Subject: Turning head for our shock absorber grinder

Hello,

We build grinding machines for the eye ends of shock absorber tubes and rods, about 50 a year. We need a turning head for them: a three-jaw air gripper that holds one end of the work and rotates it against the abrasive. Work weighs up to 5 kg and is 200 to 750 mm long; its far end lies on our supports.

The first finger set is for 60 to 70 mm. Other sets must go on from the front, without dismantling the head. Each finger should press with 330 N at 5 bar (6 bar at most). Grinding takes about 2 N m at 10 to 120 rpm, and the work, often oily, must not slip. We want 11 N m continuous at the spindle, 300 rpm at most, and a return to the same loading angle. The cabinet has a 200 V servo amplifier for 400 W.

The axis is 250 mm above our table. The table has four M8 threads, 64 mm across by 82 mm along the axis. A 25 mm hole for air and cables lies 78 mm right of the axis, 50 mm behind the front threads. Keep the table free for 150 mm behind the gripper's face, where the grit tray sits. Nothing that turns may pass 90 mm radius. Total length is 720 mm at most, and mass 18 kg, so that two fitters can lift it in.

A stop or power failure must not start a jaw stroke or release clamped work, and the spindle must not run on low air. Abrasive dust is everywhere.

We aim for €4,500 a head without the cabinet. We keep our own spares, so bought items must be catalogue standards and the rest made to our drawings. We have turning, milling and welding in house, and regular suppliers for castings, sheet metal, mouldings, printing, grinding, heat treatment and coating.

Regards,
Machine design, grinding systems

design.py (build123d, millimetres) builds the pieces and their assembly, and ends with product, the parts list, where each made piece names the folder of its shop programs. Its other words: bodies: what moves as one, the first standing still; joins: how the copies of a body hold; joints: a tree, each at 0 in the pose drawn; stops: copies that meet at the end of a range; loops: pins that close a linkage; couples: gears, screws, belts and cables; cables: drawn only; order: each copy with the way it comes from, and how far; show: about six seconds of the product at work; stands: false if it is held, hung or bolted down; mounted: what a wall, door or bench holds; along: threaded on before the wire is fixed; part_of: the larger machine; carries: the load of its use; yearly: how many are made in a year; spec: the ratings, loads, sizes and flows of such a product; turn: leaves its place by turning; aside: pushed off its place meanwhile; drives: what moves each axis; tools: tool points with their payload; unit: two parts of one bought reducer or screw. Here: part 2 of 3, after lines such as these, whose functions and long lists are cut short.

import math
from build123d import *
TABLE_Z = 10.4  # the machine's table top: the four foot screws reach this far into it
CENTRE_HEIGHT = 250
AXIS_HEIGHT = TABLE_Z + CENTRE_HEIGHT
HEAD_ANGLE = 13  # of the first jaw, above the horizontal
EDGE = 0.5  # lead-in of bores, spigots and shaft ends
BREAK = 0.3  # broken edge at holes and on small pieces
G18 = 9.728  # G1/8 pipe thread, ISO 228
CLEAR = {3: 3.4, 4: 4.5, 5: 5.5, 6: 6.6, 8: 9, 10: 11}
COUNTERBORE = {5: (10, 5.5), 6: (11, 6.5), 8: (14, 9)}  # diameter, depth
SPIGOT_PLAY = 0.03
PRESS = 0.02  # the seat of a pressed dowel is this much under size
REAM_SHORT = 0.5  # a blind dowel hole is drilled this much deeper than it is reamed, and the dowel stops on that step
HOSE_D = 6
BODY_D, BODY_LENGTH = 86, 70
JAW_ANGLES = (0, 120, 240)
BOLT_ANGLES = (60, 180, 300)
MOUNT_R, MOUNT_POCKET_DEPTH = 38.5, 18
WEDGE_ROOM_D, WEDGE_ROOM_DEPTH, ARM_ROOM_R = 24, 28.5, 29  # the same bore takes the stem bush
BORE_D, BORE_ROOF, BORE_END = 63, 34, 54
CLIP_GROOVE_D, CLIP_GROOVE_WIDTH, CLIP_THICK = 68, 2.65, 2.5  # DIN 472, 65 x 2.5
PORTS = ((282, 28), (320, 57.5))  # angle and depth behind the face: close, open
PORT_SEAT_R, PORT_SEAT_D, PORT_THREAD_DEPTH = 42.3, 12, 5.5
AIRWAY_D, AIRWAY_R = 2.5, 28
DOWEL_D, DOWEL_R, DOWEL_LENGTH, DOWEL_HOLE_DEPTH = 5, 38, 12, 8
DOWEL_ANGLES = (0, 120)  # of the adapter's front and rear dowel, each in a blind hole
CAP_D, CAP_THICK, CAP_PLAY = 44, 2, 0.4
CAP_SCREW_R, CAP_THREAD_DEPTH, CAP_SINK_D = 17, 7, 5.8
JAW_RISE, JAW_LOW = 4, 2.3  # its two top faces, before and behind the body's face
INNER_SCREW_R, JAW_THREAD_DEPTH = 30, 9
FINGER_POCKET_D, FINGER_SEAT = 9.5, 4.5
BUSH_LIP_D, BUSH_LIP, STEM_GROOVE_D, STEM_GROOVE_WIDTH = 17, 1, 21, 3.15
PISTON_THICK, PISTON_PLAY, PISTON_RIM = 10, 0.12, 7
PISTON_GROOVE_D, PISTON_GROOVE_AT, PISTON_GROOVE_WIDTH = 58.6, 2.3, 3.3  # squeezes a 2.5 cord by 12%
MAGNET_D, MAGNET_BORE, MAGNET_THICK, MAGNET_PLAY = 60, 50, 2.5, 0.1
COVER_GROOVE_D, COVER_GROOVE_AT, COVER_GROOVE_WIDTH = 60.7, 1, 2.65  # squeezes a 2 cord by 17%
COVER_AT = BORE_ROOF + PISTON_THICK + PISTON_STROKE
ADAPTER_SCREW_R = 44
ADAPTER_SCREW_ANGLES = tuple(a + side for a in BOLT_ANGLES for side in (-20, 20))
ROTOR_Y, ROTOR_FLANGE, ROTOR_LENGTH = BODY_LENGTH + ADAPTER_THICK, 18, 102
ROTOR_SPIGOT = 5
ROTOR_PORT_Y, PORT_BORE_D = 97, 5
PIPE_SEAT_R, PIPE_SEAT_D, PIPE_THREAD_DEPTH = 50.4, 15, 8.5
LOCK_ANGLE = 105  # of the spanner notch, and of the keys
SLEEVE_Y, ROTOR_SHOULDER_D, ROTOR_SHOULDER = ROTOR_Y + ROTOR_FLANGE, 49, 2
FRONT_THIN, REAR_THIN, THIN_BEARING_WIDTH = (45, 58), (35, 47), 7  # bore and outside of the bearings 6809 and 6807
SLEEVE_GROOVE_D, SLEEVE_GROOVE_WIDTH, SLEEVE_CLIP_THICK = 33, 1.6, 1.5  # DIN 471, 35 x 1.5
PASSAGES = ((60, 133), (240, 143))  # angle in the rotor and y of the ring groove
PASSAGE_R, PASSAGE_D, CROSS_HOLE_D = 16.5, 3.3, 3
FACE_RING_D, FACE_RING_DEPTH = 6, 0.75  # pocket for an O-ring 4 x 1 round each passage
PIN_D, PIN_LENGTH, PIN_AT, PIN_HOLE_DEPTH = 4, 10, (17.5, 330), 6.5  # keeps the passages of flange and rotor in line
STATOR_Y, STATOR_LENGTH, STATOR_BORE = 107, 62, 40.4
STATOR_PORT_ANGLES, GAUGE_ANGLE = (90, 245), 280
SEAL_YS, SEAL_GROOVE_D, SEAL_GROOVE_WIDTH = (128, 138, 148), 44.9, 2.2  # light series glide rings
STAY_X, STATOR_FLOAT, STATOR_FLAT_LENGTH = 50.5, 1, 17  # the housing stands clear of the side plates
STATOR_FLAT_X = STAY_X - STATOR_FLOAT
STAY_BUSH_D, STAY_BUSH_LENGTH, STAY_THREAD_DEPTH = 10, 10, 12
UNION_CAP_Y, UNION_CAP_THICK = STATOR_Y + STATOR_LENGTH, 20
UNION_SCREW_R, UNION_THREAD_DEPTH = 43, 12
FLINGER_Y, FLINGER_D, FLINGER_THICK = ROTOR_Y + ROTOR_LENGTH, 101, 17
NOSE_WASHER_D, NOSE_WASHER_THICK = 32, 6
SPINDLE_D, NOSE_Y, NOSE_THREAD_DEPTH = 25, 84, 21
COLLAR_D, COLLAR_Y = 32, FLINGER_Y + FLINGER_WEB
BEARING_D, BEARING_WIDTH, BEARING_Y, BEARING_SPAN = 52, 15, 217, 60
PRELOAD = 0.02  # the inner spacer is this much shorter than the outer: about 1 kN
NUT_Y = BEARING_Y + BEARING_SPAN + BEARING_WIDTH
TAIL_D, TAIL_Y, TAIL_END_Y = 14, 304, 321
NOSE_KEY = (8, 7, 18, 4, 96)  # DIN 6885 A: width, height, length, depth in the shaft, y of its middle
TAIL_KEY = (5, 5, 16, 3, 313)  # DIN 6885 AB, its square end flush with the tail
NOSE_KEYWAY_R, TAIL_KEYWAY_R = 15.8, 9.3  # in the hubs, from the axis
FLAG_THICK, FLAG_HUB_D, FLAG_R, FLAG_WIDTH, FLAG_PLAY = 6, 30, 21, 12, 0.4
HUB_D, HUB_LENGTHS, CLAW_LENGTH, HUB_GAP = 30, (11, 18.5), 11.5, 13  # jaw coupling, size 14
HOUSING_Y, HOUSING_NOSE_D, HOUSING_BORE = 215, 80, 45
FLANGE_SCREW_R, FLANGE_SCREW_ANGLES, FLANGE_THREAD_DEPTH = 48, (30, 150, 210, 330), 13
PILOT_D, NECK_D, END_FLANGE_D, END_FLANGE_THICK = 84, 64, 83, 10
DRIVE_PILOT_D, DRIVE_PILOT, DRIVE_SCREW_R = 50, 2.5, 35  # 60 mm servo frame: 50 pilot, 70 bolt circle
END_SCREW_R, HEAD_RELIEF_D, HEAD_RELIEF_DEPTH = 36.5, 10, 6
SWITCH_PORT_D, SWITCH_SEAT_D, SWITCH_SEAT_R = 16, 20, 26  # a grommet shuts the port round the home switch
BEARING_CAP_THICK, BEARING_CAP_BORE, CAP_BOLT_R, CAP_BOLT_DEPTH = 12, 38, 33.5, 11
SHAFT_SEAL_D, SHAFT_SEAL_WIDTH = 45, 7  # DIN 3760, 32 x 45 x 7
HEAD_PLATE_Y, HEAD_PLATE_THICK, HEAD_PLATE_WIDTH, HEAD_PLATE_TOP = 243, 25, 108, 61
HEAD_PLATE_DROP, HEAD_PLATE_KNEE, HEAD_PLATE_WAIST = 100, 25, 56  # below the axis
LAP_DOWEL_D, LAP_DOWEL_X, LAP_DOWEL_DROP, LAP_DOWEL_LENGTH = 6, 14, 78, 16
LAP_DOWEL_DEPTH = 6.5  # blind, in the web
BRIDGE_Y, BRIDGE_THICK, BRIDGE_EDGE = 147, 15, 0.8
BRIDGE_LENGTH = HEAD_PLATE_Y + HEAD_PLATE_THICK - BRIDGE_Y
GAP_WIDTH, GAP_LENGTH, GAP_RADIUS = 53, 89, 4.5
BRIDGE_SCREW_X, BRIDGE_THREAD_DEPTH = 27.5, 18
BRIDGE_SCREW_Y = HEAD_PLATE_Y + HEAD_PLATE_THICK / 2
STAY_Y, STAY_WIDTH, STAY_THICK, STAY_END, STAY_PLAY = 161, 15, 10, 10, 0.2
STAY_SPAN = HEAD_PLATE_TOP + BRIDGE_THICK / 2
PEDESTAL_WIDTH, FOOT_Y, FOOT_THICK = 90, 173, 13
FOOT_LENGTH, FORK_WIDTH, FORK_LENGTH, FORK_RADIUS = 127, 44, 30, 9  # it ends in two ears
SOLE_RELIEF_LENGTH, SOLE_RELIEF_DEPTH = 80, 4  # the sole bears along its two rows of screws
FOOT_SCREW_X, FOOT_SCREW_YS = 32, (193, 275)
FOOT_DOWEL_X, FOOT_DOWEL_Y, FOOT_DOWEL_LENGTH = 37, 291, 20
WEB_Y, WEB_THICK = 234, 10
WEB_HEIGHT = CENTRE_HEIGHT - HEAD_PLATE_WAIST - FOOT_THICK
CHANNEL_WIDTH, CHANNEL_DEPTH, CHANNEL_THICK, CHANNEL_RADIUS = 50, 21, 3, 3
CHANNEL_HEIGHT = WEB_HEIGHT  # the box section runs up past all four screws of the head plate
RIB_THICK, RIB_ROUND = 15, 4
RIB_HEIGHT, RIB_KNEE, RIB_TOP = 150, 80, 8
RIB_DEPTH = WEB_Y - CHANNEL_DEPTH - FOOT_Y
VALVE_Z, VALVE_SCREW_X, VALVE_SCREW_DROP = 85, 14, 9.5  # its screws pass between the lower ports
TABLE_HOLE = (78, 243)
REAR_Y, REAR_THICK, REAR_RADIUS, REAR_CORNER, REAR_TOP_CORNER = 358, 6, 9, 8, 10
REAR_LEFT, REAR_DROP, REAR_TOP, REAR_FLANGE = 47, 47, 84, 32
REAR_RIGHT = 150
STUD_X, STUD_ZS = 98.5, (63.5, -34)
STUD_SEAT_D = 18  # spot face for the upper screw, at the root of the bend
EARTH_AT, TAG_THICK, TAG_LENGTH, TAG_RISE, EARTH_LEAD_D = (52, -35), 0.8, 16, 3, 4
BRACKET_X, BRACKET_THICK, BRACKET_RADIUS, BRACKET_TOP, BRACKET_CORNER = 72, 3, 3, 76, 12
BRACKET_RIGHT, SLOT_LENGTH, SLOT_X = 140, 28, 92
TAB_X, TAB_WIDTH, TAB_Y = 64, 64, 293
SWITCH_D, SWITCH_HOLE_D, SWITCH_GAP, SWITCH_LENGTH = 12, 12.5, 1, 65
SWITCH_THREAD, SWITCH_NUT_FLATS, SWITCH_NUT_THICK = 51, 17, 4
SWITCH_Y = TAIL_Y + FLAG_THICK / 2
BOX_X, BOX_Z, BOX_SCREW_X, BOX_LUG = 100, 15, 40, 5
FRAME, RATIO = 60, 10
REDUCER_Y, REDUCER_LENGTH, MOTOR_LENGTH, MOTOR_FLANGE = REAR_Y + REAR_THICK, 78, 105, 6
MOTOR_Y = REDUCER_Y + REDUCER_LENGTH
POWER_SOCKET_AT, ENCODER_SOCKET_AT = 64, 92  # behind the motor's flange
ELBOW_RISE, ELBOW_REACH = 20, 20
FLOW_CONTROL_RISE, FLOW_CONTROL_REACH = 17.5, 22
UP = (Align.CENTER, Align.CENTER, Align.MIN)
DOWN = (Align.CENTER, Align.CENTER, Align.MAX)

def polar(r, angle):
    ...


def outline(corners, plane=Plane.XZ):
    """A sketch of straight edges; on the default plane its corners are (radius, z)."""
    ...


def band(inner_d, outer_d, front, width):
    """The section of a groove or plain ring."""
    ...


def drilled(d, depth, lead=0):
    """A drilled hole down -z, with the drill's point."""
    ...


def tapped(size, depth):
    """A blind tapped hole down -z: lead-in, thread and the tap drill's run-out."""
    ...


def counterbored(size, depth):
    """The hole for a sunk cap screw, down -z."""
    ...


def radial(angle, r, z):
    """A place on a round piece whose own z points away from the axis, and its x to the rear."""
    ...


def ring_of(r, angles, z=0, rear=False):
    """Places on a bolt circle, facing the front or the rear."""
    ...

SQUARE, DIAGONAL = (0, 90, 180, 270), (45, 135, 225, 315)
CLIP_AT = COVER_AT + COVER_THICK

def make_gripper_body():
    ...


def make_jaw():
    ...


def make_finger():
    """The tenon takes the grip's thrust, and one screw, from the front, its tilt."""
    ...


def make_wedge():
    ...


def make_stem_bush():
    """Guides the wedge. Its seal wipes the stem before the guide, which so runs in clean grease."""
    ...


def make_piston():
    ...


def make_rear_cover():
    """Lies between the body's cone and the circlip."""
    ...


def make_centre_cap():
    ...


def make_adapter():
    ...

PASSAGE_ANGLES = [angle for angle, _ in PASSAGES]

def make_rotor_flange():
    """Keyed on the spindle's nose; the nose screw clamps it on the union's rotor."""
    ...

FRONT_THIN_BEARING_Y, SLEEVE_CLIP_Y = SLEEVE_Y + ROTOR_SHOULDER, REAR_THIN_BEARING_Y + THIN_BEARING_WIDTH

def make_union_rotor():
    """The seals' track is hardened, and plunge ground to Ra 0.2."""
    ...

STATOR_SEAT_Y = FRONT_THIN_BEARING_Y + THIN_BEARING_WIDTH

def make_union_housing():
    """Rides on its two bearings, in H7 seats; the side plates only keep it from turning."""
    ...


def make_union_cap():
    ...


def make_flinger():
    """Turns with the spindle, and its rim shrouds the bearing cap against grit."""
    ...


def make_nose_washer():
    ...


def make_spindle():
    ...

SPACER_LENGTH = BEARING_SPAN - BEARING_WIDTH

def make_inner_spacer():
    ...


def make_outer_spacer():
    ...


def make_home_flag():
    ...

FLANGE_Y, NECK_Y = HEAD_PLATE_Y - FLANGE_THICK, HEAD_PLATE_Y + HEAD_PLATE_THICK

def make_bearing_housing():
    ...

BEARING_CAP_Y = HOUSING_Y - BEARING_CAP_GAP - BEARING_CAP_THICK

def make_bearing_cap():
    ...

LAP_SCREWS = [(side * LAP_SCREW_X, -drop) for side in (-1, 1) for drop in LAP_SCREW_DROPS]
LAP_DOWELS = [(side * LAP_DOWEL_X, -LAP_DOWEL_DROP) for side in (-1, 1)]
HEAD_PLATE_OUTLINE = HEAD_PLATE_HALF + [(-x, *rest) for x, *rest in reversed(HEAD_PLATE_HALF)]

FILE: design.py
def make_head_plate():
    with BuildPart() as plate:
        extrude(outline(HEAD_PLATE_OUTLINE, Plane.XY), amount=HEAD_PLATE_THICK, dir=(0, 0, -1))
        add(drilled(PILOT_D, HEAD_PLATE_THICK, EDGE), mode=Mode.SUBTRACT)
        with Locations(*ring_of(FLANGE_SCREW_R, FLANGE_SCREW_ANGLES)):
            add(tapped(6, FLANGE_THREAD_DEPTH), mode=Mode.SUBTRACT)
        with Locations(*LAP_DOWELS):
            add(drilled(LAP_DOWEL_D + SPIGOT_PLAY, HEAD_PLATE_THICK, BREAK), mode=Mode.SUBTRACT)
        with Locations(*[Pos(x, y, -HEAD_PLATE_THICK) * Rot(180, 0, 0) for x, y in LAP_SCREWS]):
            add(counterbored(8, HEAD_PLATE_THICK), mode=Mode.SUBTRACT)
        with Locations(*[Pos(side * BRIDGE_SCREW_X, HEAD_PLATE_TOP, -HEAD_PLATE_THICK / 2) * Rot(-90, 0, 0) for side in (-1, 1)]):
            add(tapped(10, BRIDGE_THREAD_DEPTH), mode=Mode.SUBTRACT)
    return plate.part


# ---------------------------------------------------------------- bridge, pedestal and rear plate


def bridge_plan():
    with BuildSketch() as plan:
        Rectangle(HEAD_PLATE_WIDTH, BRIDGE_LENGTH, align=(Align.CENTER, Align.MIN))
        RectangleRounded(GAP_WIDTH, 2 * GAP_LENGTH, GAP_RADIUS, mode=Mode.SUBTRACT)
        chamfer(plan.vertices().group_by(Axis.Y)[0] + plan.vertices().group_by(Axis.Y)[-1], BRIDGE_EDGE)
    return plan.sketch


def make_bridge():
    with BuildPart() as bridge:
        extrude(bridge_plan(), amount=BRIDGE_THICK)
        chamfer(bridge.faces().sort_by(Axis.Z)[-1].edges(), EDGE)
        with Locations(*[(side * BRIDGE_SCREW_X, BRIDGE_SCREW_Y - BRIDGE_Y) for side in (-1, 1)]):
            Hole(CLEAR[10] / 2)
        # A seat in each side takes a side plate and keeps it upright
        with Locations(*[Pos(side * STAY_X, STAY_Y - BRIDGE_Y, BRIDGE_THICK / 2) * Rot(0, side * 90, 0) for side in (-1, 1)]):
            Box(2 * BRIDGE_THICK, STAY_WIDTH + STAY_PLAY, STAY_THICK, align=UP, mode=Mode.SUBTRACT)
            add(tapped(6, STAY_THREAD_DEPTH), mode=Mode.SUBTRACT)
    return bridge.part


def make_side_plate():
    with BuildPart() as plate:
        Box(STAY_SPAN + 2 * STAY_END, STAY_WIDTH, STAY_THICK, align=UP)
        chamfer(plate.faces().sort_by(Axis.Z)[-1].edges(), EDGE)
        with Locations((-STAY_SPAN / 2, 0)):
            Hole(CLEAR[6] / 2)
        # The lower screw is fast in the plate, and its tip is the pin that keeps the union from turning
        with Locations((STAY_SPAN / 2, 0, STAY_THICK)):
            add(drilled(6, STAY_THICK, BREAK), mode=Mode.SUBTRACT)  # M6 through
    return plate.part


FOOT_SCREWS = [(side * FOOT_SCREW_X, y - FOOT_Y) for y in FOOT_SCREW_YS for side in (-1, 1)]
FOOT_DOWELS = [(side * FOOT_DOWEL_X, FOOT_DOWEL_Y - FOOT_Y) for side in (-1, 1)]
SOLE_RELIEF_AT = (FOOT_LENGTH - FORK_LENGTH) / 2


def foot_plan():
    with BuildSketch() as plan:
        Rectangle(PEDESTAL_WIDTH, FOOT_LENGTH, align=(Align.CENTER, Align.MIN))
        with Locations((0, FOOT_LENGTH)):
            RectangleRounded(FORK_WIDTH, 2 * FORK_LENGTH, FORK_RADIUS, mode=Mode.SUBTRACT)
    return plan.sketch


def make_pedestal_foot():
    with BuildPart() as foot:
        extrude(foot_plan(), amount=FOOT_THICK)
        with BuildSketch():
            with Locations((0, SOLE_RELIEF_AT)):
                RectangleRounded(FORK_WIDTH, SOLE_RELIEF_LENGTH, FORK_RADIUS)
        extrude(amount=SOLE_RELIEF_DEPTH, mode=Mode.SUBTRACT)
        with Locations(*FOOT_SCREWS):
            Hole(CLEAR[8] / 2)
        with Locations(*FOOT_DOWELS):
            Hole((LAP_DOWEL_D - PRESS) / 2)
    return foot.part


WEB_AXIS = CENTRE_HEIGHT - FOOT_THICK
WEB_PAD = WEB_Y + WEB_THICK - HEAD_PLATE_Y
WEB_LEDGE = WEB_AXIS - HEAD_PLATE_DROP - EDGE
VALVE_SCREWS = [(side * VALVE_SCREW_X / 2, VALVE_Z - VALVE_SCREW_DROP - FOOT_THICK) for side in (-1, 1)]


def make_pedestal_web():
    with BuildPart() as web:
        Box(PEDESTAL_WIDTH, WEB_HEIGHT, WEB_THICK, align=(Align.CENTER, Align.MIN, Align.MAX))
        # The head plate's pad is faced on the back after welding
        with Locations((0, WEB_LEDGE, -WEB_THICK)):
            Box(PEDESTAL_WIDTH, WEB_HEIGHT, WEB_PAD, align=(Align.CENTER, Align.MIN, Align.MIN), mode=Mode.SUBTRACT)
        for size, depth, places in ((8, WEB_THICK, LAP_SCREWS), (LAP_DOWEL_D - PRESS, LAP_DOWEL_DEPTH + REAM_SHORT, LAP_DOWELS)):  # M8 through, dowels blind
            with Locations(*[Pos(x, WEB_AXIS + y, WEB_PAD - WEB_THICK) * Rot(180, 0, 0) for x, y in places]):
                add(drilled(size, depth, BREAK), mode=Mode.SUBTRACT)
        with Locations(*VALVE_SCREWS):
            Hole(3 / 2)  # M3 through
    return web.part


def make_pedestal_channel():
    with BuildPart() as channel:
        with BuildSketch():
            with Locations((0, CHANNEL_DEPTH)):
                RectangleRounded(CHANNEL_WIDTH, 2 * CHANNEL_DEPTH, CHANNEL_RADIUS + CHANNEL_THICK)
                RectangleRounded(CHANNEL_WIDTH - 2 * CHANNEL_THICK, 2 * (CHANNEL_DEPTH - CHANNEL_THICK), CHANNEL_RADIUS, mode=Mode.SUBTRACT)
                Rectangle(CHANNEL_WIDTH, CHANNEL_DEPTH, align=(Align.CENTER, Align.MIN), mode=Mode.SUBTRACT)
        extrude(amount=CHANNEL_HEIGHT)
    return channel.part


RIB_OUTLINE = [(0, 0), (RIB_DEPTH, 0), (RIB_DEPTH, RIB_HEIGHT), (RIB_DEPTH - RIB_TOP, RIB_HEIGHT), (0, RIB_KNEE)]


def make_pedestal_rib():
    with BuildPart() as rib:
        Box(RIB_DEPTH, RIB_HEIGHT, RIB_THICK, align=Align.MIN)
        fillet(rib.edges().filter_by(Axis.Y).group_by(Axis.X)[0], RIB_ROUND)
        extrude(outline(RIB_OUTLINE, Plane.XY), amount=RIB_THICK, dir=(0, 0, 1), mode=Mode.INTERSECT)
    return rib.part


BOX_SCREWS = [(BOX_X + side * BOX_SCREW_X, BOX_Z) for side in (-1, 1)]


def make_rear_plate():
    """Carries the reducer, the switch bracket and the connector; its top edge is bent back to stiffen it."""
    outer = REAR_RADIUS + REAR_THICK
    with BuildPart() as plate:
        with BuildSketch() as face:
            with Locations((-REAR_LEFT, -REAR_DROP)):
                Rectangle(REAR_LEFT + REAR_RIGHT, REAR_DROP + REAR_TOP - outer, align=Align.MIN)
            fillet(face.vertices().group_by(Axis.Y)[0], REAR_CORNER)
        extrude(amount=-REAR_THICK)
        with BuildSketch(Plane.YZ.offset(-REAR_LEFT)):
            with Locations((REAR_TOP - outer, -outer)):
                Circle(outer)
                Circle(REAR_RADIUS, mode=Mode.SUBTRACT)
                Rectangle(outer, outer, align=Align.MIN, mode=Mode.INTERSECT)
            with Locations((REAR_TOP, -outer)):
                Rectangle(REAR_THICK, REAR_FLANGE - outer, align=Align.MAX)
        extrude(amount=REAR_LEFT + REAR_RIGHT)
        with BuildSketch() as trim:
            with Locations((-REAR_LEFT, REAR_TOP)):
                Rectangle(REAR_LEFT + REAR_RIGHT, 2 * REAR_TOP, align=(Align.MIN, Align.MAX))
            fillet(trim.vertices(), REAR_TOP_CORNER)
        extrude(amount=-REAR_FLANGE, mode=Mode.INTERSECT)
        with Locations(Pos(0, 0, -REAR_THICK) * Rot(180, 0, 0)):
            add(drilled(DRIVE_PILOT_D, REAR_THICK, BREAK), mode=Mode.SUBTRACT)
        with Locations(*ring_of(END_SCREW_R, SQUARE), *ring_of(DRIVE_SCREW_R, DIAGONAL)):
            Hole(CLEAR[5] / 2, REAR_THICK)
        with Locations(*[(STUD_X, z) for z in STUD_ZS]):
            Hole(CLEAR[10] / 2, REAR_THICK)
        with Locations((STUD_X, STUD_ZS[0], -REAR_THICK)):
            Cylinder(STUD_SEAT_D / 2, REAR_RADIUS, align=DOWN, mode=Mode.SUBTRACT)
        with Locations(EARTH_AT):
            Hole(5 / 2, REAR_THICK)  # M5 through
        with Locations(*BOX_SCREWS):
            Hole(4 / 2, REAR_THICK)  # M4 through
    return plate.part


TAB_LENGTH = REAR_Y - TAB_Y


def make_switch_bracket():
    """Slides on its two slots to set the home switch's gap."""
    outer = BRACKET_RADIUS + BRACKET_THICK
    with BuildPart() as bracket:
        with BuildSketch():
            with Locations((BRACKET_X, -REAR_DROP)):
                RectangleRounded(BRACKET_RIGHT - BRACKET_X, REAR_DROP + BRACKET_TOP, BRACKET_CORNER, align=Align.MIN)
            with Locations((TAB_X + outer, 0)):
                Rectangle(BRACKET_X - TAB_X, TAB_WIDTH, align=(Align.MIN, Align.CENTER))
            with Locations(*[(SLOT_X, z) for z in STUD_ZS]):
                SlotOverall(SLOT_LENGTH, CLEAR[10], mode=Mode.SUBTRACT)
        extrude(amount=BRACKET_THICK)
        with BuildSketch(Plane.XZ):
            with Locations((TAB_X + outer, outer)):
                Circle(outer)
                Circle(BRACKET_RADIUS, mode=Mode.SUBTRACT)
                Rectangle(outer, outer, align=Align.MAX, mode=Mode.INTERSECT)
            with Locations((TAB_X, outer)):
                Rectangle(BRACKET_THICK, TAB_LENGTH - outer, align=Align.MIN)
        extrude(amount=TAB_WIDTH / 2, both=True)
        with Locations(radial(0, TAB_X, REAR_Y - SWITCH_Y)):
            Cylinder(SWITCH_HOLE_D / 2, BRACKET_THICK, align=UP, mode=Mode.SUBTRACT)
    return bracket.part


# ---------------------------------------------------------------- bought parts, to their catalogue sizes

CAP_HEADS = {3: (5.5, 2.5), 4: (7, 3), 5: (8.5, 4), 6: (10, 5), 8: (13, 6), 10: (16, 8)}  # ISO 4762: head, key


def make_cap_screw(size, length):
    head, key = CAP_HEADS[size]
    with BuildPart() as screw:
        revolve(outline([(0, size), (head / 2, size, size / 12), (head / 2, 0), (size / 2, 0), (size / 2, -length, min(0.12 * size, 0.6)), (0, -length)]), Axis.Z)
        with BuildSketch(Plane.XY.offset(size)):
            RegularPolygon(key / 2, 6, major_radius=False)
        extrude(amount=-0.55 * size, mode=Mode.SUBTRACT)
    return screw.part


def make_button_screw(size=6, length=12, head=10.5, height=3.3, key=4):
    with BuildPart() as screw:
        revolve(outline([(0, height), (2.4, height), (4.75, 1.3), (head / 2, 0.5), (head / 2, 0), (size / 2, 0), (size / 2, -length, 0.6), (0, -length)]), Axis.Z)
        with BuildSketch(Plane.XY.offset(height)):
            RegularPolygon(key / 2, 6, major_radius=False)
        extrude(amount=-2.1, mode=Mode.SUBTRACT)
    return screw.part


def make_set_screw(size, length):
    with BuildPart() as screw:
        revolve(outline([(0, 0), (size / 2, 0), (size / 2, -length, min(0.12 * size, 0.6)), (0, -length)]), Axis.Z)
        with BuildSketch():
            RegularPolygon(size / 4, 6, major_radius=False)
        extrude(amount=-0.39 * length, mode=Mode.SUBTRACT)
    return screw.part


def make_countersunk_screw(head=5.5, size=3, length=8):
    with BuildPart() as screw:
        revolve(outline([(0, 0), (head / 2, 0), (size / 2, (size - head) / 2), (size / 2, -length, 0.3), (0, -length)]), Axis.Z)
        for plane in (Plane.XZ, Plane.YZ):
            extrude(outline([(-1.6, 0), (1.6, 0), (0.4, -1.7), (-0.4, -1.7)], plane), amount=0.35, both=True, mode=Mode.SUBTRACT)
    return screw.part


def make_ring(bore, outside, thick):
    # Spring washers are drawn pressed flat and without their split
    with BuildPart() as ring:
        Cylinder(outside / 2, thick, align=UP)
        Hole(bore / 2)
    return ring.part


def make_nut(size, flats, height):
    with BuildPart() as nut:
        with BuildSketch():
            RegularPolygon(flats / 2, 6, major_radius=False)
        extrude(amount=height)
        revolve(outline([(size / 2, 0), (flats / 2, 0), (0.58 * flats, 0.06 * flats), (0.58 * flats, height - 0.06 * flats), (flats / 2, height), (size / 2, height)]), Axis.Z, mode=Mode.INTERSECT)
    return nut.part


def make_dowel(d, length):
    with BuildPart() as dowel:
        Cylinder(d / 2, length, align=UP)
        chamfer(dowel.edges().filter_by(GeomType.CIRCLE), d / 10)
    return dowel.part


def make_key(width, height, length, square_end=False):
    with BuildPart() as key:
        with BuildSketch():
            SlotOverall(length, width)
            if square_end:
                Rectangle(length / 2, width, align=(Align.MIN, Align.CENTER))
        extrude(amount=height)
    return key.part


def make_o_ring(bore, cord):
    # Drawn round, at its free size, though its groove squeezes it by 12 to 25%
    with BuildPart() as ring:
        Torus((bore + cord) / 2, cord / 2)
    return ring.part


def make_rotary_seal():
    """A PTFE ring 0.9 thick on a 1.78 cord, which the groove squeezes by 13%."""
    with BuildPart() as seal:
        revolve(band(39.7, 41.6, 1, 2), Axis.Z)
        Torus(21.65, 1.78 / 2)
    return seal.part


def make_stem_seal():
    """A U-cup with a wiper lip in front."""
    with BuildPart() as seal:
        revolve(outline([(7.8, 0.8), (8.3, 0.8), (8.4, 0), (10.4, 0), (10.7, -2.9), (10, -2.9), (9.3, -1.4), (8.5, -2.9), (7.8, -2.9), (8.15, -0.4)]), Axis.Z)
    return seal.part


def make_shaft_seal():
    """A rubber-cased lip seal, with a dust lip in front."""
    outside, lip = SHAFT_SEAL_D / 2 + 0.15, COLLAR_D / 2 - 0.3
    with BuildPart() as seal:
        revolve(outline([(lip, 0), (outside, 0, 0.4), (outside, -SHAFT_SEAL_WIDTH, 0.5), (20.8, -SHAFT_SEAL_WIDTH), (20.8, -1.8), (18, -1.8),
                         (18, -6), (16.6, -6), (lip, -5), (17, -2)]), Axis.Z)
    return seal.part


def make_switch_grommet():
    with BuildPart() as grommet:
        revolve(outline([(5.8, 2), (9.5, 2, 0.5), (9.5, 0), (8.2, 0), (8.2, -3.4, 0.5), (5.8, -3.4)]), Axis.Z)
    return grommet.part


def make_inner_ring(bore, outside, width):
    with BuildPart() as ring:
        revolve(outline([(bore / 2, 0, 0.5), (outside / 2, 0), (outside / 2, width), (bore / 2, width, 0.5)]), Axis.Z)
    return ring.part


def make_outer_ring(bore, outside, width, front_land, rear_land):
    # The balls, the cage and the seals, which lie sunk inside the two lands, are drawn as part of this ring
    with BuildPart() as ring:
        revolve(outline([(bore / 2, 0.3), (rear_land / 2, 0.3), (rear_land / 2, 0), (outside / 2, 0, 0.3), (outside / 2, width, 0.3),
                         (front_land / 2, width), (front_land / 2, width - 0.3), (bore / 2, width - 0.3)]), Axis.Z)
    return ring.part


def make_circlip(bore, outside, thick, eye_r, gap):
    with BuildPart() as clip:
        with BuildSketch():
            Circle(outside / 2)
            Circle(bore / 2, mode=Mode.SUBTRACT)
            with Locations(*[(eye_r, side * (gap / 2 + 3)) for side in (-1, 1)]):
                Circle(2.8)
                Circle(1.25, mode=Mode.SUBTRACT)
            Rectangle(outside, gap, align=(Align.MIN, Align.CENTER), mode=Mode.SUBTRACT)
        extrude(amount=thick)
    return clip.part


def make_locknut(outside=38, face=32, length=9):
    with BuildPart() as nut:
        revolve(outline([(SPINDLE_D / 2, 0), (face / 2, 0), (outside / 2, -2), (outside / 2, -length), (SPINDLE_D / 2, -length)]), Axis.Z)
        with PolarLocations(outside / 2, 4):
            Box(4, 5, length, align=DOWN, mode=Mode.SUBTRACT)
    return nut.part


def make_coupling_hub(length):
    with BuildPart() as hub:
        Cylinder(HUB_D / 2, length, align=UP)
        Hole(TAIL_D / 2)
        Box(TAIL_KEYWAY_R, TAIL_KEY[0], length, align=(Align.MIN, Align.CENTER, Align.MIN), mode=Mode.SUBTRACT)
        with Locations(radial(0, 0, length / 2)):
            Cylinder(2, HUB_D, align=UP, mode=Mode.SUBTRACT)
        for angle in (22.5, 202.5):
            revolve(Rot(0, 0, angle) * band(20, HUB_D, 0, CLAW_LENGTH), Axis.Z, revolution_arc=45)
    return hub.part


def make_coupling_spider():
    with BuildPart() as spider:
        revolve(band(10, 19.6, 0, HUB_GAP), Axis.Z)
        for angle in SQUARE:
            revolve(Rot(0, 0, angle - 22.5) * band(19, HUB_D, -1.5, HUB_GAP - 3), Axis.Z, revolution_arc=45)
    return spider.part


CLAMP_SEAT = Pos(10.2, 3.5, -66) * Rot(-90, 0, 0)  # of the screw that shuts the input hub on the motor's shaft


def make_reducer_case():
    with BuildPart() as case:
        for top, thick in ((0, 10), (-54, REDUCER_LENGTH - 54)):
            with BuildSketch(Plane.XY.offset(top)):
                RectangleRounded(FRAME, FRAME, 4)
            extrude(amount=-thick)
        Cylinder(FRAME / 2 - 0.5, REDUCER_LENGTH, align=DOWN)
        revolve(outline([(0, 3), (DRIVE_PILOT_D / 2 - 0.01, 3, 0.5), (DRIVE_PILOT_D / 2 - 0.01, 0), (0, 0)]), Axis.Z)
        revolve(outline([(0, 3), (8.55, 3), (8.55, -14), (24, -14), (24, -44), (15.05, -44), (15.05, -56), (18, -56), (18, -74), (DRIVE_PILOT_D / 2, -74),
                         (DRIVE_PILOT_D / 2, -REDUCER_LENGTH), (0, -REDUCER_LENGTH)]), Axis.Z, mode=Mode.SUBTRACT)
        with Locations(*ring_of(DRIVE_SCREW_R, DIAGONAL)):
            Hole(2.5, 10)
        with Locations(*ring_of(DRIVE_SCREW_R, DIAGONAL, -REDUCER_LENGTH)):
            Hole(2, 10)
        with Locations(CLAMP_SEAT):
            Cylinder(4, FRAME / 2, align=UP, mode=Mode.SUBTRACT)
    return case.part


def make_reducer_output():
    with BuildPart() as shaft:
        revolve(outline([(0, 30), (TAIL_D / 2 - 0.01, 30, 0.5), (TAIL_D / 2 - 0.01, 4), (8.5, 4), (8.5, -14.05), (23.9, -14.05), (23.9, -43.95),
                         (5.05, -43.95), (5.05, -24), (0, -24)]), Axis.Z)
        with BuildSketch(radial(0, 4, 19)):
            SlotOverall(20, TAIL_KEY[0])
        extrude(amount=TAIL_KEY[1])
    return shaft.part


def make_reducer_input():
    with BuildPart() as pinion:
        revolve(outline([(0, -24.05), (5, -24.05), (5, -44.05), (15, -44.05), (15, -73), (7, -73), (7, -47), (0, -47)]), Axis.Z)
        with Locations((0, 0, -73)):
            Box(15, 1.5, 16, align=(Align.MIN, Align.CENTER, Align.MIN), mode=Mode.SUBTRACT)
        with Locations(CLAMP_SEAT):
            Cylinder(3.7, 15, align=UP, mode=Mode.SUBTRACT)
            Cylinder(CLEAR[4] / 2, 4, align=DOWN, mode=Mode.SUBTRACT)
            Cylinder(2, 15, align=DOWN, mode=Mode.SUBTRACT)
    return pinion.part


def make_motor_case():
    with BuildPart() as case:
        with BuildSketch():
            RectangleRounded(FRAME, FRAME, 4)
        extrude(amount=-MOTOR_FLANGE)
        with BuildSketch() as stack:
            Rectangle(FRAME, FRAME)
            chamfer(stack.vertices(), 17)
        extrude(amount=-MOTOR_LENGTH)
        revolve(outline([(0, 3), (DRIVE_PILOT_D / 2 - 0.01, 3, 0.5), (DRIVE_PILOT_D / 2 - 0.01, 0), (0, 0)]), Axis.Z)
        revolve(outline([(0, 3), (7.05, 3), (7.05, -12), (15.3, -12), (15.3, -70), (5.05, -70), (5.05, -95), (0, -95)]), Axis.Z, mode=Mode.SUBTRACT)
        with Locations(*ring_of(DRIVE_SCREW_R, DIAGONAL)):
            Hole(CLEAR[4] / 2, MOTOR_FLANGE)
        for at, size in ((POWER_SOCKET_AT, 16), (ENCODER_SOCKET_AT, 12)):
            with Locations(radial(0, FRAME / 2, -at)):
                Box(size + 6, size + 6, 5, align=UP)
                Cylinder(size / 2, 15, align=UP)
    return case.part


def make_motor_rotor():
    with BuildPart() as rotor:
        revolve(outline([(0, 30), (7, 30, 0.5), (7, -12.05), (15, -12.05), (15, -69.95), (5, -69.95), (5, -94), (0, -94)]), Axis.Z)
    return rotor.part


def make_elbow(thread=G18, thread_length=7, flats=12, rise=ELBOW_RISE, reach=ELBOW_REACH):
    """A swivelling push-in elbow: the thread points down -z, the hose leaves along +x."""
    with BuildPart() as elbow:
        with BuildSketch():
            RegularPolygon(flats / 2, 6, major_radius=False)
        extrude(amount=5.5)
        revolve(outline([(0, -thread_length), (thread / 2, -thread_length, 0.4), (thread / 2, 6.2), (5.8, 6.2), (5.8, 12.5, 0.6), (4, 12.5), (4, rise), (0, rise)]), Axis.Z)
        with Locations((0, 0, rise)):
            Sphere(4.3)
        socket = [(0, 0), (0, 3.9), (3.5, 3.9), (5.5, 5.8), (reach - 4, 5.8, 0.5), (reach - 4, 4.4), (reach - 1.8, 4.4), (reach - 1.8, 6), (reach, 6, 0.6), (reach, 0)]
        revolve(outline(socket, Plane.XY.offset(rise)), Axis((0, 0, rise), (1, 0, 0)))
        with Locations(radial(0, reach, rise)):
            Cylinder(HOSE_D / 2, reach - 6, align=DOWN, mode=Mode.SUBTRACT)
            Cylinder(2, reach + 2.4, align=DOWN, mode=Mode.SUBTRACT)
        with Locations((0, 0, rise)):
            Cylinder(2.2, rise + thread_length, align=DOWN, mode=Mode.SUBTRACT)
    return elbow.part


def make_flow_control(rise=FLOW_CONTROL_RISE, reach=FLOW_CONTROL_REACH):
    """A banjo elbow with a sunk throttle screw, placed like the plain elbow."""
    with BuildPart() as banjo:
        with BuildSketch():
            RegularPolygon(4.5, 6, major_radius=False)
        extrude(amount=5)
        revolve(outline([(0, -4), (2.5, -4, 0.4), (2.5, 5), (5.2, 5, 0.5), (5.2, rise + 2), (4.9, rise + 2), (4.9, rise + 7, 1), (2, rise + 7), (2, rise + 5), (0, rise + 5)]), Axis.Z)
        socket = [(0, 0), (0, 3.8), (11, 3.8), (11, 5.6, 0.5), (reach - 3.5, 5.6, 0.5), (reach - 3.5, 4.2), (reach - 1.5, 4.2), (reach - 1.5, 6), (reach, 6, 0.5), (reach, 0)]
        revolve(outline(socket, Plane.XY.offset(rise)), Axis((0, 0, rise), (1, 0, 0)))
        with Locations(radial(0, reach, rise)):
            Cylinder(HOSE_D / 2, 10, align=DOWN, mode=Mode.SUBTRACT)
            Cylinder(2, reach + 1.5, align=DOWN, mode=Mode.SUBTRACT)
        with Locations((0, 0, rise)):
            Cylinder(AIRWAY_D / 2, rise + 4, align=DOWN, mode=Mode.SUBTRACT)
    return banjo.part


VALVE_THICK, VALVE_HEIGHT, VALVE_OUTLETS, VALVE_EXHAUSTS, COIL_X, VALVE_SOCKET_Z = 18, 27, (8, -8), (14, -14), 42, 4


def make_valve():
    """Ports A and B on top, P and two exhausts below, a coil with its push button at each end, and one M12 socket for both at the back."""
    with BuildPart() as valve:
        Box(56, VALVE_THICK, VALVE_HEIGHT, align=(Align.CENTER, Align.MIN, Align.CENTER))
        for side in (-1, 1):
            with Locations((side * COIL_X, 0.5, 0)):
                Box(28, VALVE_THICK + 2, 22, align=(Align.CENTER, Align.MIN, Align.CENTER))
            with Locations(Pos(side * (COIL_X - 8), VALVE_THICK, 0) * Rot(-90, 0, 0)):
                Cylinder(2.5, 4, align=UP)
        with Locations(Pos(0, VALVE_THICK, VALVE_SOCKET_Z) * Rot(-90, 0, 0)):
            Cylinder(6, 14, align=UP)
        for side, places in ((1, VALVE_OUTLETS), (-1, (0, *VALVE_EXHAUSTS))):
            with Locations(*[Pos(x, VALVE_THICK / 2, side * VALVE_HEIGHT / 2) for x in places]):
                Hole(G18 / 2, 8.5)
        with Locations(*[Pos(x, 0, -VALVE_SCREW_DROP) * Rot(90, 0, 0) for x, _ in VALVE_SCREWS]):
            Hole(3.3 / 2, VALVE_THICK)
    return valve.part


def make_silencer():
    with BuildPart() as silencer:
        with BuildSketch():
            RegularPolygon(6, 6, major_radius=False, rotation=30)
        extrude(amount=4)
        revolve(outline([(0, -6), (G18 / 2, -6, 0.4), (G18 / 2, 0), (5, 4), (5, 6.5, 1.5), (0, 6.5)]), Axis.Z)
    return silencer.part


def make_home_switch():
    with BuildPart() as switch:
        revolve(outline([(0, 0), (SWITCH_D / 2, 0, 0.5), (SWITCH_D / 2, SWITCH_THREAD), (5, SWITCH_THREAD), (5, SWITCH_LENGTH - 10),
                         (SWITCH_D / 2, SWITCH_LENGTH - 10), (SWITCH_D / 2, SWITCH_LENGTH), (0, SWITCH_LENGTH)]), Axis.Z)
    return switch.part


GAUGE_LENGTH = 36


def make_pressure_switch():
    """Its thread points down -z, and its M12 socket up."""
    with BuildPart() as switch:
        with BuildSketch(Plane.XY.offset(1.5)):
            RegularPolygon(8.5, 6, major_radius=False)
        extrude(amount=7)
        revolve(outline([(0, -3), (1.5, -3), (1.5, -7), (G18 / 2, -7, 0.4), (G18 / 2, 0), (7, 0), (7, 2), (8, 2), (8, GAUGE_LENGTH - 12, 1),
                         (6, GAUGE_LENGTH - 12), (6, GAUGE_LENGTH), (0, GAUGE_LENGTH)]), Axis.Z)
    return switch.part


PLUG_GRIP, PLUG_LENGTH = 8, 30


def make_plug(thread, cable):
    """A keyed round plug with its coupling ring; the socket's face is at z = 0."""
    with BuildPart() as plug:
        revolve(outline([(0, 0), (thread / 2, 0), (thread / 2, -PLUG_GRIP), (thread / 2 + 1.5, -PLUG_GRIP, 0.5), (thread / 2 + 1.5, 4, 0.5), (thread / 2, 4),
                         (thread / 2, PLUG_LENGTH - 10), (cable / 2 + 1.2, PLUG_LENGTH), (cable / 2, PLUG_LENGTH), (cable / 2, PLUG_LENGTH - 8), (0, PLUG_LENGTH - 8)]), Axis.Z)
    return plug.part


BOX_SIZE, GLAND_LENGTH, HARNESS_SOCKET = (66, 76, 36), 16, (-14, -19)
GLANDS = {"power": (-20, 22, 7), "encoder": (0, 22, 5), "switch": (20, 22, 5), "valve": (18, -19, 5), "pressure": (22, 2, 5), "earth": (-22, 3, EARTH_LEAD_D)}  # x, z and cable


def make_base_connector():
    with BuildPart() as box:
        with BuildSketch():
            RectangleRounded(*BOX_SIZE[:2], 5)
        extrude(amount=-BOX_SIZE[2])
        with BuildSketch():
            SlotOverall(2 * BOX_SCREW_X + 12, 12)
            with GridLocations(2 * BOX_SCREW_X, 0, 2, 1):
                Circle(CLEAR[4] / 2, mode=Mode.SUBTRACT)
        extrude(amount=-BOX_LUG)
        for x, z, cable in GLANDS.values():
            with BuildSketch(Plane.XY.offset(-BOX_SIZE[2])):
                with Locations((x, z)):
                    RegularPolygon(7.5, 6, major_radius=False)
                    Circle(cable / 2, mode=Mode.SUBTRACT)
            extrude(amount=-GLAND_LENGTH)
        with Locations((*HARNESS_SOCKET, -BOX_SIZE[2])):
            Cylinder(23 / 2, GLAND_LENGTH, align=DOWN)
    return box.part


def make_earth_tag():
    """Its barrel points along +x."""
    with BuildPart() as tag:
        with BuildSketch():
            Circle(5)
            Rectangle(TAG_LENGTH, 4, align=(Align.MIN, Align.CENTER))
            Circle(5.3 / 2, mode=Mode.SUBTRACT)
        extrude(amount=TAG_THICK)
        with Locations(radial(0, TAG_LENGTH, TAG_RISE)):
            Cylinder(TAG_RISE - 0.2, TAG_LENGTH / 2, align=DOWN)
            Cylinder(EARTH_LEAD_D / 2, TAG_LENGTH / 2, align=DOWN, mode=Mode.SUBTRACT)
    return tag.part


def make_table_grommet():
    with BuildPart() as grommet:
        revolve(outline([(11, -TABLE_Z), (12.5, -TABLE_Z), (12.5, 0), (13.5, 0), (13.5, 1, 0.6), (11, 1, 0.6)]), Axis.Z)
    return grommet.part


# ---------------------------------------------------------------- places


def fixed(y):
    """On the axis at y, with z toward the fingers and y up."""
    return Pos(0, y, AXIS_HEIGHT) * Rot(90, 0, 0)


def turning(y, angle=0):
    """The same for what turns with the head."""
    return fixed(y) * Rot(0, 0, HEAD_ANGLE + angle)


FLIP = Rot(180, 0, 0)
JAW_PLACES = [turning(0, angle) for angle in JAW_ANGLES]
STAY_PLACES = [Pos(0, STAY_Y, AXIS_HEIGHT + STAY_SPAN / 2) * radial(angle, STAY_X, 0) for angle in (180, 0)]
STAY_SEATS = [place * Pos(end * STAY_SPAN / 2, 0, STAY_THICK) for place in STAY_PLACES for end in (-1, 1)]
BRIDGE_SEATS = [Pos(side * BRIDGE_SCREW_X, BRIDGE_SCREW_Y, AXIS_HEIGHT + HEAD_PLATE_TOP + BRIDGE_THICK) for side in (-1, 1)]
FOOT_TOP = TABLE_Z + FOOT_THICK
FOOT_SEATS = [Pos(x, FOOT_Y + y, FOOT_TOP) for x, y in FOOT_SCREWS]
HUB_Y = TAIL_END_Y
VALVE_PLACE = Pos(0, WEB_Y + WEB_THICK, TABLE_Z + VALVE_Z)
SWITCH_PLACE = fixed(SWITCH_Y) * radial(0, FLAG_R + SWITCH_GAP, 0)
GAUGE_PLACE = fixed(PASSAGES[1][1]) * radial(GAUGE_ANGLE, PIPE_SEAT_R, 0)
BOX_PLACE = fixed(REDUCER_Y) * Pos(BOX_X, BOX_Z)
EARTH_PLACE = fixed(REDUCER_Y) * Pos(*EARTH_AT) * FLIP * Rot(0, 0, -90)

# Each elbow is swivelled toward its hose
STATOR_ELBOWS = [fixed(y) * radial(angle, PIPE_SEAT_R, 0) * Rot(0, 0, swivel) for angle, (_, y), swivel in zip(STATOR_PORT_ANGLES, PASSAGES, (8, -15))]
ROTOR_ELBOWS = [turning(ROTOR_PORT_Y) * radial(angle, PIPE_SEAT_R, 0) * Rot(0, 0, swivel) for (angle, _), swivel in zip(PASSAGES, (-125, -140))]
FLOW_CONTROLS = [turning(depth) * radial(angle, PORT_SEAT_R, 0) * Rot(0, 0, swivel) for (angle, depth), swivel in zip(PORTS, (-90, 105))]
VALVE_ELBOWS = [VALVE_PLACE * Pos(x, VALVE_THICK / 2, VALVE_HEIGHT / 2) * Rot(0, 0, swivel) for x, swivel in zip(VALVE_OUTLETS, (0, 180))]

SUPPLY_ELBOW = VALVE_PLACE * Pos(0, VALVE_THICK / 2, -VALVE_HEIGHT / 2) * FLIP
POWER_PLUG = fixed(MOTOR_Y + POWER_SOCKET_AT) * radial(0, FRAME / 2 + 15, 0)
SIGNAL_PLUGS = [fixed(MOTOR_Y + ENCODER_SOCKET_AT) * radial(0, FRAME / 2 + 15, 0), SWITCH_PLACE * Pos(0, 0, SWITCH_LENGTH),
                VALVE_PLACE * Pos(0, VALVE_THICK + 14, VALVE_SOCKET_Z) * Rot(-90, 0, 0), GAUGE_PLACE * Pos(0, 0, GAUGE_LENGTH)]
HARNESS_PLUG = BOX_PLACE * Pos(*HARNESS_SOCKET, -BOX_SIZE[2] - GLAND_LENGTH) * FLIP

if __name__ == "__main__":
    screw = {(size, length): make_cap_screw(size, length) for size, length in (
        (3, 25), (4, 10), (4, 12), (5, 8), (5, 12), (5, 16), (5, 25), (6, 22), (6, 25), (6, 65), (8, 25), (10, 20), (10, 35))}
    jaw, finger, side_plate = make_jaw(), make_finger(), make_side_plate()
    elbow, flow_control = make_elbow(), make_flow_control()
    inner_7205, outer_7205 = make_inner_ring(SPINDLE_D, 33.6, BEARING_WIDTH), make_outer_ring(34, BEARING_D, BEARING_WIDTH, 47, 43)
    stay_bush, face_ring = make_ring(5.8, STAY_BUSH_D + 0.3, STAY_BUSH_LENGTH), make_o_ring(4, 1)
    foot_dowel = make_dowel(LAP_DOWEL_D, FOOT_DOWEL_LENGTH)
    seal, silencer, signal_plug, switch_nut = make_rotary_seal(), make_silencer(), make_plug(12, 5), make_nut(SWITCH_D, SWITCH_NUT_FLATS, SWITCH_NUT_THICK)
    dowel_5, dowel_6, cap_screw = make_dowel(DOWEL_D, DOWEL_LENGTH), make_dowel(LAP_DOWEL_D, LAP_DOWEL_LENGTH), make_countersunk_screw()
    hub_screw, nut_10 = make_set_screw(4, 6), make_nut(10, 16, 8.4)
    washer_8, washer_10, spring_washer_6, spring_washer_10 = make_ring(8.4, 16, 1.6), make_ring(10.5, 20, 2), make_ring(6.1, 9.9, 1.6), make_ring(10.2, 16, 2.5)
    spacer_y = BEARING_Y + BEARING_WIDTH
    hub_places = [turning(HUB_Y, LOCK_ANGLE), turning(HUB_Y + HUB_GAP, LOCK_ANGLE) * FLIP]

    assembly = Compound(children=[
        Pos(0, FOOT_Y, TABLE_Z) * make_pedestal_foot(),  # Pedestal foot-1
        Pos(0, WEB_Y, FOOT_TOP) * Rot(90, 0, 0) * make_pedestal_web(),  # Pedestal web-1
        Pos(0, WEB_Y - CHANNEL_DEPTH, FOOT_TOP) * make_pedestal_channel(),  # Pedestal channel-1
        Pos(-RIB_THICK / 2, FOOT_Y, FOOT_TOP) * Rot(90, 90, 0) * make_pedestal_rib(),  # Pedestal rib-1
        *[seat * washer_8 for seat in FOOT_SEATS],  # Foot washer
        *[seat * Pos(0, 0, 1.6) * screw[8, 25] for seat in FOOT_SEATS],  # Foot screw
        *[Pos(x, FOOT_Y + y, FOOT_TOP - FOOT_DOWEL_LENGTH) * foot_dowel for x, y in FOOT_DOWELS],  # Foot dowel
        *[fixed(HEAD_PLATE_Y + LAP_DOWEL_LENGTH - LAP_DOWEL_DEPTH) * Pos(x, z) * dowel_6 for x, z in LAP_DOWELS],  # Head plate dowel
        fixed(HEAD_PLATE_Y) * make_head_plate(),  # Head plate-1
        *[fixed(NECK_Y - COUNTERBORE[8][1]) * Pos(x, z) * FLIP * screw[8, 25] for x, z in LAP_SCREWS],  # Head plate screw
        fixed(HOUSING_Y) * make_bearing_housing(),  # Bearing housing-1
        *[fixed(FLANGE_Y) * place * screw[6, 25] for place in ring_of(FLANGE_SCREW_R, FLANGE_SCREW_ANGLES)],  # Housing screw
        turning(NOSE_Y, LOCK_ANGLE) * make_spindle(),  # Spindle-1
        *[fixed(y) * inner_7205 for y in (spacer_y, NUT_Y - PRELOAD)],  # Spindle bearing inner ring
        *[place * outer_7205 for place in (fixed(spacer_y), fixed(spacer_y + SPACER_LENGTH) * FLIP)],  # Spindle bearing outer ring
        turning(spacer_y) * make_inner_spacer(),  # Inner spacer-1
        fixed(spacer_y) * make_outer_spacer(),  # Outer spacer-1
        turning(NUT_Y - PRELOAD) * make_locknut(),  # Locknut-1
        turning(TAIL_KEY[4], LOCK_ANGLE) * radial(0, TAIL_D / 2 - TAIL_KEY[3], 0) * make_key(*TAIL_KEY[:3], square_end=True),  # Tail key-1
        turning(TAIL_Y + FLAG_THICK, LOCK_ANGLE) * make_home_flag(),  # Home flag-1
        hub_places[0] * make_coupling_hub(HUB_LENGTHS[0]),  # Coupling hub-1
        hub_places[1] * make_coupling_hub(HUB_LENGTHS[1]),  # Long coupling hub-1
        *[place * radial(0, TAIL_D / 2 - TAIL_KEY[3] + TAIL_KEY[1] + 6, length / 2) * hub_screw for place, length in zip(hub_places, HUB_LENGTHS)],  # Hub set screw
        hub_places[0] * make_coupling_spider(),  # Coupling spider-1
        fixed(BEARING_CAP_Y) * make_bearing_cap(),  # Bearing cap-1
        *[fixed(BEARING_CAP_Y + COUNTERBORE[5][1]) * place * screw[5, 16] for place in ring_of(CAP_BOLT_R, SQUARE)],  # Bearing cap screw
        fixed(BEARING_CAP_Y) * make_shaft_seal(),  # Shaft seal-1
        turning(FLINGER_Y) * make_flinger(),  # Flinger-1
        turning(NOSE_KEY[4], LOCK_ANGLE) * radial(0, SPINDLE_D / 2 - NOSE_KEY[3], 0) * make_key(*NOSE_KEY[:3]),  # Nose key-1

        turning(ROTOR_Y) * make_rotor_flange(),  # Rotor flange-1
        turning(SLEEVE_Y + PIN_LENGTH / 2) * Pos(*polar(*PIN_AT)) * make_dowel(PIN_D, PIN_LENGTH),  # Rotor dowel-1
        *[turning(SLEEVE_Y - FACE_RING_DEPTH / 2) * place * face_ring for place in ring_of(PASSAGE_R, PASSAGE_ANGLES)],  # Passage seal
        turning(SLEEVE_Y) * make_union_rotor(),  # Union rotor-1
        fixed(STATOR_SEAT_Y) * make_inner_ring(FRONT_THIN[0], 49.5, THIN_BEARING_WIDTH),  # Union bearing inner ring-1
        fixed(STATOR_SEAT_Y) * make_outer_ring(49.7, FRONT_THIN[1], THIN_BEARING_WIDTH, 55, 55),  # Union bearing outer ring-1
        fixed(SLEEVE_CLIP_Y) * make_inner_ring(REAR_THIN[0], 39, THIN_BEARING_WIDTH),  # Rear union bearing inner ring-1
        fixed(SLEEVE_CLIP_Y) * make_outer_ring(39.2, REAR_THIN[1], THIN_BEARING_WIDTH, 44.6, 44.6),  # Rear union bearing outer ring-1
        fixed(STATOR_Y) * make_union_housing(),  # Union housing-1
        *[fixed(STAY_Y) * radial(angle, STATOR_FLAT_X - STAY_BUSH_LENGTH - EDGE, 0) * stay_bush for angle in (180, 0)],  # Stay bush
        GAUGE_PLACE * make_pressure_switch(),  # Pressure switch-1
        *[fixed(y) * seal for y in SEAL_YS],  # Rotary seal
        fixed(UNION_CAP_Y) * make_union_cap(),  # Union cap-1
        *[fixed(UNION_CAP_Y + UNION_CAP_THICK - COUNTERBORE[5][1]) * place * screw[5, 25] for place in ring_of(UNION_SCREW_R, DIAGONAL, rear=True)],  # Union cap screw
        turning(SLEEVE_CLIP_Y + SLEEVE_CLIP_THICK) * make_circlip(SLEEVE_GROOVE_D, 39, SLEEVE_CLIP_THICK, 18.9, 3),  # Union circlip-1
        *[place * elbow for place in STATOR_ELBOWS + ROTOR_ELBOWS + VALVE_ELBOWS + [SUPPLY_ELBOW]],  # Elbow
        turning(ROTOR_Y - ROTOR_SPIGOT - NOSE_WASHER_THICK) * make_nose_washer(),  # Nose washer-1
        turning(ROTOR_Y - ROTOR_SPIGOT - NOSE_WASHER_THICK) * screw[8, 25],  # Nose screw-1

        Pos(0, BRIDGE_Y, AXIS_HEIGHT + HEAD_PLATE_TOP) * make_bridge(),  # Bridge-1
        *[seat * washer_10 for seat in BRIDGE_SEATS],  # Bridge washer
        *[seat * Pos(0, 0, 2) * spring_washer_10 for seat in BRIDGE_SEATS],  # Bridge spring washer
        *[seat * Pos(0, 0, 4.5) * screw[10, 35] for seat in BRIDGE_SEATS],  # Bridge screw
        *[place * side_plate for place in STAY_PLACES],  # Side plate
        *[seat * spring_washer_6 for seat in STAY_SEATS],  # Side plate spring washer
        *[seat * Pos(0, 0, 1.6) * screw[6, 22] for seat in STAY_SEATS],  # Side plate screw

        turning(BODY_LENGTH) * make_adapter(),  # Adapter-1
        *[turning(y + DOWEL_LENGTH / 2, angle) * Pos(DOWEL_R, 0) * dowel_5 for y, angle in zip((BODY_LENGTH, ROTOR_Y), DOWEL_ANGLES)],  # Adapter dowel
        *[turning(BODY_LENGTH + COUNTERBORE[6][1]) * place * screw[6, 25] for place in ring_of(ADAPTER_SCREW_R, ADAPTER_SCREW_ANGLES)],  # Adapter screw
        turning(0) * make_gripper_body(),  # Gripper body-1
        turning(WEDGE_ROOM_DEPTH) * make_stem_bush(),  # Stem bush-1
        turning(WEDGE_ROOM_DEPTH + BUSH_LIP) * make_stem_seal(),  # Stem seal-1
        *[place * jaw for place in JAW_PLACES],  # Jaw
        turning(0) * make_wedge(),  # Wedge-1
        turning(BORE_ROOF) * make_piston(),  # Piston-1
        turning(BORE_ROOF + PISTON_GROOVE_AT + PISTON_GROOVE_WIDTH / 2) * make_o_ring(58.5, 2.5),  # Piston seal-1
        turning(BORE_ROOF + PISTON_RIM + MAGNET_THICK) * make_ring(MAGNET_BORE, MAGNET_D, MAGNET_THICK),  # Magnet-1
        turning(BORE_ROOF + PISTON_THICK) * FLIP * make_ring(6, 11, 1),  # Sealing washer-1
        turning(BORE_ROOF + PISTON_THICK + 1) * FLIP * make_button_screw(),  # Piston bolt-1
        turning(COVER_AT) * make_rear_cover(),  # Rear cover-1
        turning(COVER_AT + COVER_GROOVE_AT + COVER_GROOVE_WIDTH / 2) * make_o_ring(60.5, 2),  # Cover seal-1
        turning(CLIP_AT + CLIP_THICK) * make_circlip(58, CLIP_GROOVE_D, CLIP_THICK, 27.2, 12),  # Cover circlip-1
        turning(CAP_THICK) * make_centre_cap(),  # Centre cap-1
        *[turning((CAP_SINK_D - 5.5) / 2) * place * cap_screw for place in ring_of(CAP_SCREW_R, BOLT_ANGLES)],  # Centre cap screw
        *[place * Pos(0, 0, JAW_RISE) * finger for place in JAW_PLACES],  # Finger
        *[place * Pos(INNER_SCREW_R, 0, JAW_RISE + FINGER_SEAT) * screw[5, 12] for place in JAW_PLACES],  # Inner finger screw
        *[place * flow_control for place in FLOW_CONTROLS],  # Flow control
        *[turning(MOUNT_POCKET_DEPTH) * place * screw[6, 65] for place in ring_of(MOUNT_R, BOLT_ANGLES)],  # Gripper screw

        fixed(REAR_Y) * make_rear_plate(),  # Rear plate-1
        *[fixed(REDUCER_Y) * place * screw[5, 16] for place in ring_of(END_SCREW_R, SQUARE, rear=True)],  # Rear plate screw
        fixed(REDUCER_Y) * make_reducer_case(),  # Reducer case-1
        turning(REDUCER_Y, LOCK_ANGLE) * make_reducer_output(),  # Reducer output-1
        fixed(REDUCER_Y) * make_reducer_input(),  # Reducer input-1
        *[fixed(REAR_Y) * place * screw[5, 16] for place in ring_of(DRIVE_SCREW_R, DIAGONAL)],  # Reducer screw
        fixed(MOTOR_Y) * make_motor_case(),  # Motor case-1
        fixed(MOTOR_Y) * make_motor_rotor(),  # Motor rotor-1
        *[fixed(MOTOR_Y + MOTOR_FLANGE) * place * screw[4, 12] for place in ring_of(DRIVE_SCREW_R, DIAGONAL, rear=True)],  # Motor screw
        fixed(REDUCER_Y) * CLAMP_SEAT * screw[4, 12],  # Input clamp screw-1
        fixed(REAR_Y) * make_switch_bracket(),  # Switch bracket-1
        *[fixed(REDUCER_Y) * Pos(STUD_X, z) * FLIP * screw[10, 20] for z in STUD_ZS],  # Bracket screw
        *[fixed(REAR_Y - BRACKET_THICK) * Pos(STUD_X, z) * Rot(0, 0, 30) * nut_10 for z in STUD_ZS],  # Bracket nut
        fixed(SWITCH_Y) * radial(0, SWITCH_SEAT_R, 0) * make_switch_grommet(),  # Switch grommet-1
        SWITCH_PLACE * make_home_switch(),  # Home switch-1
        *[fixed(SWITCH_Y) * radial(0, x, 0) * switch_nut for x in (TAB_X - SWITCH_NUT_THICK, TAB_X + BRACKET_THICK)],  # Switch nut
        BOX_PLACE * make_base_connector(),  # Base connector-1
        *[fixed(REDUCER_Y + BOX_LUG) * Pos(x, z) * FLIP * screw[4, 10] for x, z in BOX_SCREWS],  # Connector screw
        EARTH_PLACE * make_earth_tag(),  # Earth tag-1
        EARTH_PLACE * Pos(0, 0, TAG_THICK) * make_ring(5.1, 8.8, 1.6),  # Earth lock washer-1
        EARTH_PLACE * Pos(0, 0, TAG_THICK + 1.6) * screw[5, 8],  # Earth screw-1
        VALVE_PLACE * make_valve(),  # Valve-1
        *[VALVE_PLACE * Pos(x, VALVE_THICK, -VALVE_SCREW_DROP) * Rot(-90, 0, 0) * screw[3, 25] for x, _ in VALVE_SCREWS],  # Valve screw
        *[VALVE_PLACE * Pos(x, VALVE_THICK / 2, -VALVE_HEIGHT / 2) * FLIP * silencer for x in VALVE_EXHAUSTS],  # Silencer
        POWER_PLUG * make_plug(16, 7),  # Power plug-1
        *[place * signal_plug for place in SIGNAL_PLUGS],  # Signal plug
        HARNESS_PLUG * make_plug(23, 9),  # Harness plug-1
        Pos(*TABLE_HOLE, TABLE_Z) * make_table_grommet(),  # Table grommet-1
    ])

# ---------------------------------------------------------------- the product

AHEAD, BEHIND, ABOVE, BELOW, RIGHT, LEFT = [0, -1, 0], [0, 1, 0], [0, 0, 1], [0, 0, -1], [1, 0, 0], [-1, 0, 0]


def spot(place, *local):
    return [round(v, 3) for v in (place * Pos(*local)).position]


def way(place, *local):
    return [round(v, 6) for v in (place * Pos(*local)).position - place.position]


def copies(name, count, first=1):
    return [f"{name}-{n}" for n in range(first, first + count)]


def put(names, side, travel):
    return {"put": [names] if isinstance(names, str) else names, "from": side, "travel": travel}


def made(material, finish):
    return {"material": material, "finish": finish}


def thread(male, d, pitch, start, end):
    return {"male": male, "d": d, "pitch": pitch, "from": list(start), "to": list(end)}


def hose_end(body, place, leaving, rise=ELBOW_RISE, reach=ELBOW_REACH):
    """Where a hose leaves or enters an elbow's collet."""
    return [body, spot(place, reach, 0, rise), way(place, 1 if leaving else -1, 0, 0)]


def round_head(r, angle, y, along):
    """A point of a hose that curls clockwise round the head, as seen from the fingers, and moves along y as it goes."""
    place = fixed(y) * Rot(0, 0, angle)
    return ["spindle", spot(place, r, 0, 0), way(place, 0, -1, -along)]


def by(x, y, z, *direction):
    """A point of a fixed hose or lead; z counts from the spindle's axis."""
    return ["frame", [x, y, AXIS_HEIGHT + z], list(direction)]


def from_plug(place):
    return ["frame", spot(place, 0, 0, PLUG_LENGTH), way(place, 0, 0, 1)]


def into_gland(name):
    return ["frame", spot(BOX_PLACE, *GLANDS[name][:2], -BOX_SIZE[2] - GLAND_LENGTH), AHEAD]


ALUMINIUM, MILD_STEEL, CASE_STEEL = "aluminium 6061-T6", "mild steel S235", "case-hardening steel 16MnCr5"
YELLOW, BLACK, BLUE = "#dcc878 paint", "#202124 anodised aluminium", "#1048d8 plastic"
MADE = {
    "Gripper body": made(ALUMINIUM, "anodised aluminium"),
    "Jaw": made(CASE_STEEL, "#8b8682 steel"),
    "Finger": made("steel C45", "chrome"),
    "Wedge": made(CASE_STEEL, "steel"),
    "Stem bush": made("phosphor bronze", "bronze"),
    "Piston": made(ALUMINIUM, "anodised aluminium"),
    "Rear cover": made(ALUMINIUM, "anodised aluminium"),
    "Centre cap": made("stainless steel 304", "#6f6c68 stainless steel"),
    "Adapter": made(ALUMINIUM, "aluminium"),
    "Rotor flange": made(ALUMINIUM, "anodised aluminium"),
    "Union rotor": made("stainless steel 420", "stainless steel"),
    "Union housing": made(ALUMINIUM, "#1f86a8 anodised aluminium"),
    "Union cap": made(ALUMINIUM, "anodised aluminium"),
    "Flinger": made(ALUMINIUM, "anodised aluminium"),
    "Nose washer": made("alloy steel 42CrMo4", "blackened steel"),
    "Spindle": made("steel C45", "steel"),
    "Inner spacer": made("steel C45", "steel"),
    "Outer spacer": made("steel C45", "steel"),
    "Home flag": made(MILD_STEEL, "zinc steel"),
    "Bearing housing": made(ALUMINIUM, BLACK),
    "Bearing cap": made(ALUMINIUM, BLACK),
    "Head plate": made(ALUMINIUM, BLACK),
    "Bridge": made(ALUMINIUM, "anodised aluminium"),
    "Side plate": made(ALUMINIUM, "anodised aluminium"),
    "Pedestal foot": made(MILD_STEEL, YELLOW),
    "Pedestal web": made(MILD_STEEL, YELLOW),
    "Pedestal channel": made(MILD_STEEL, YELLOW),
    "Pedestal rib": made(MILD_STEEL, YELLOW),
    "Rear plate": made("aluminium 5052-H32", "#2c3a14 paint"),
    "Switch bracket": made("aluminium 5052-H32", BLACK),
}
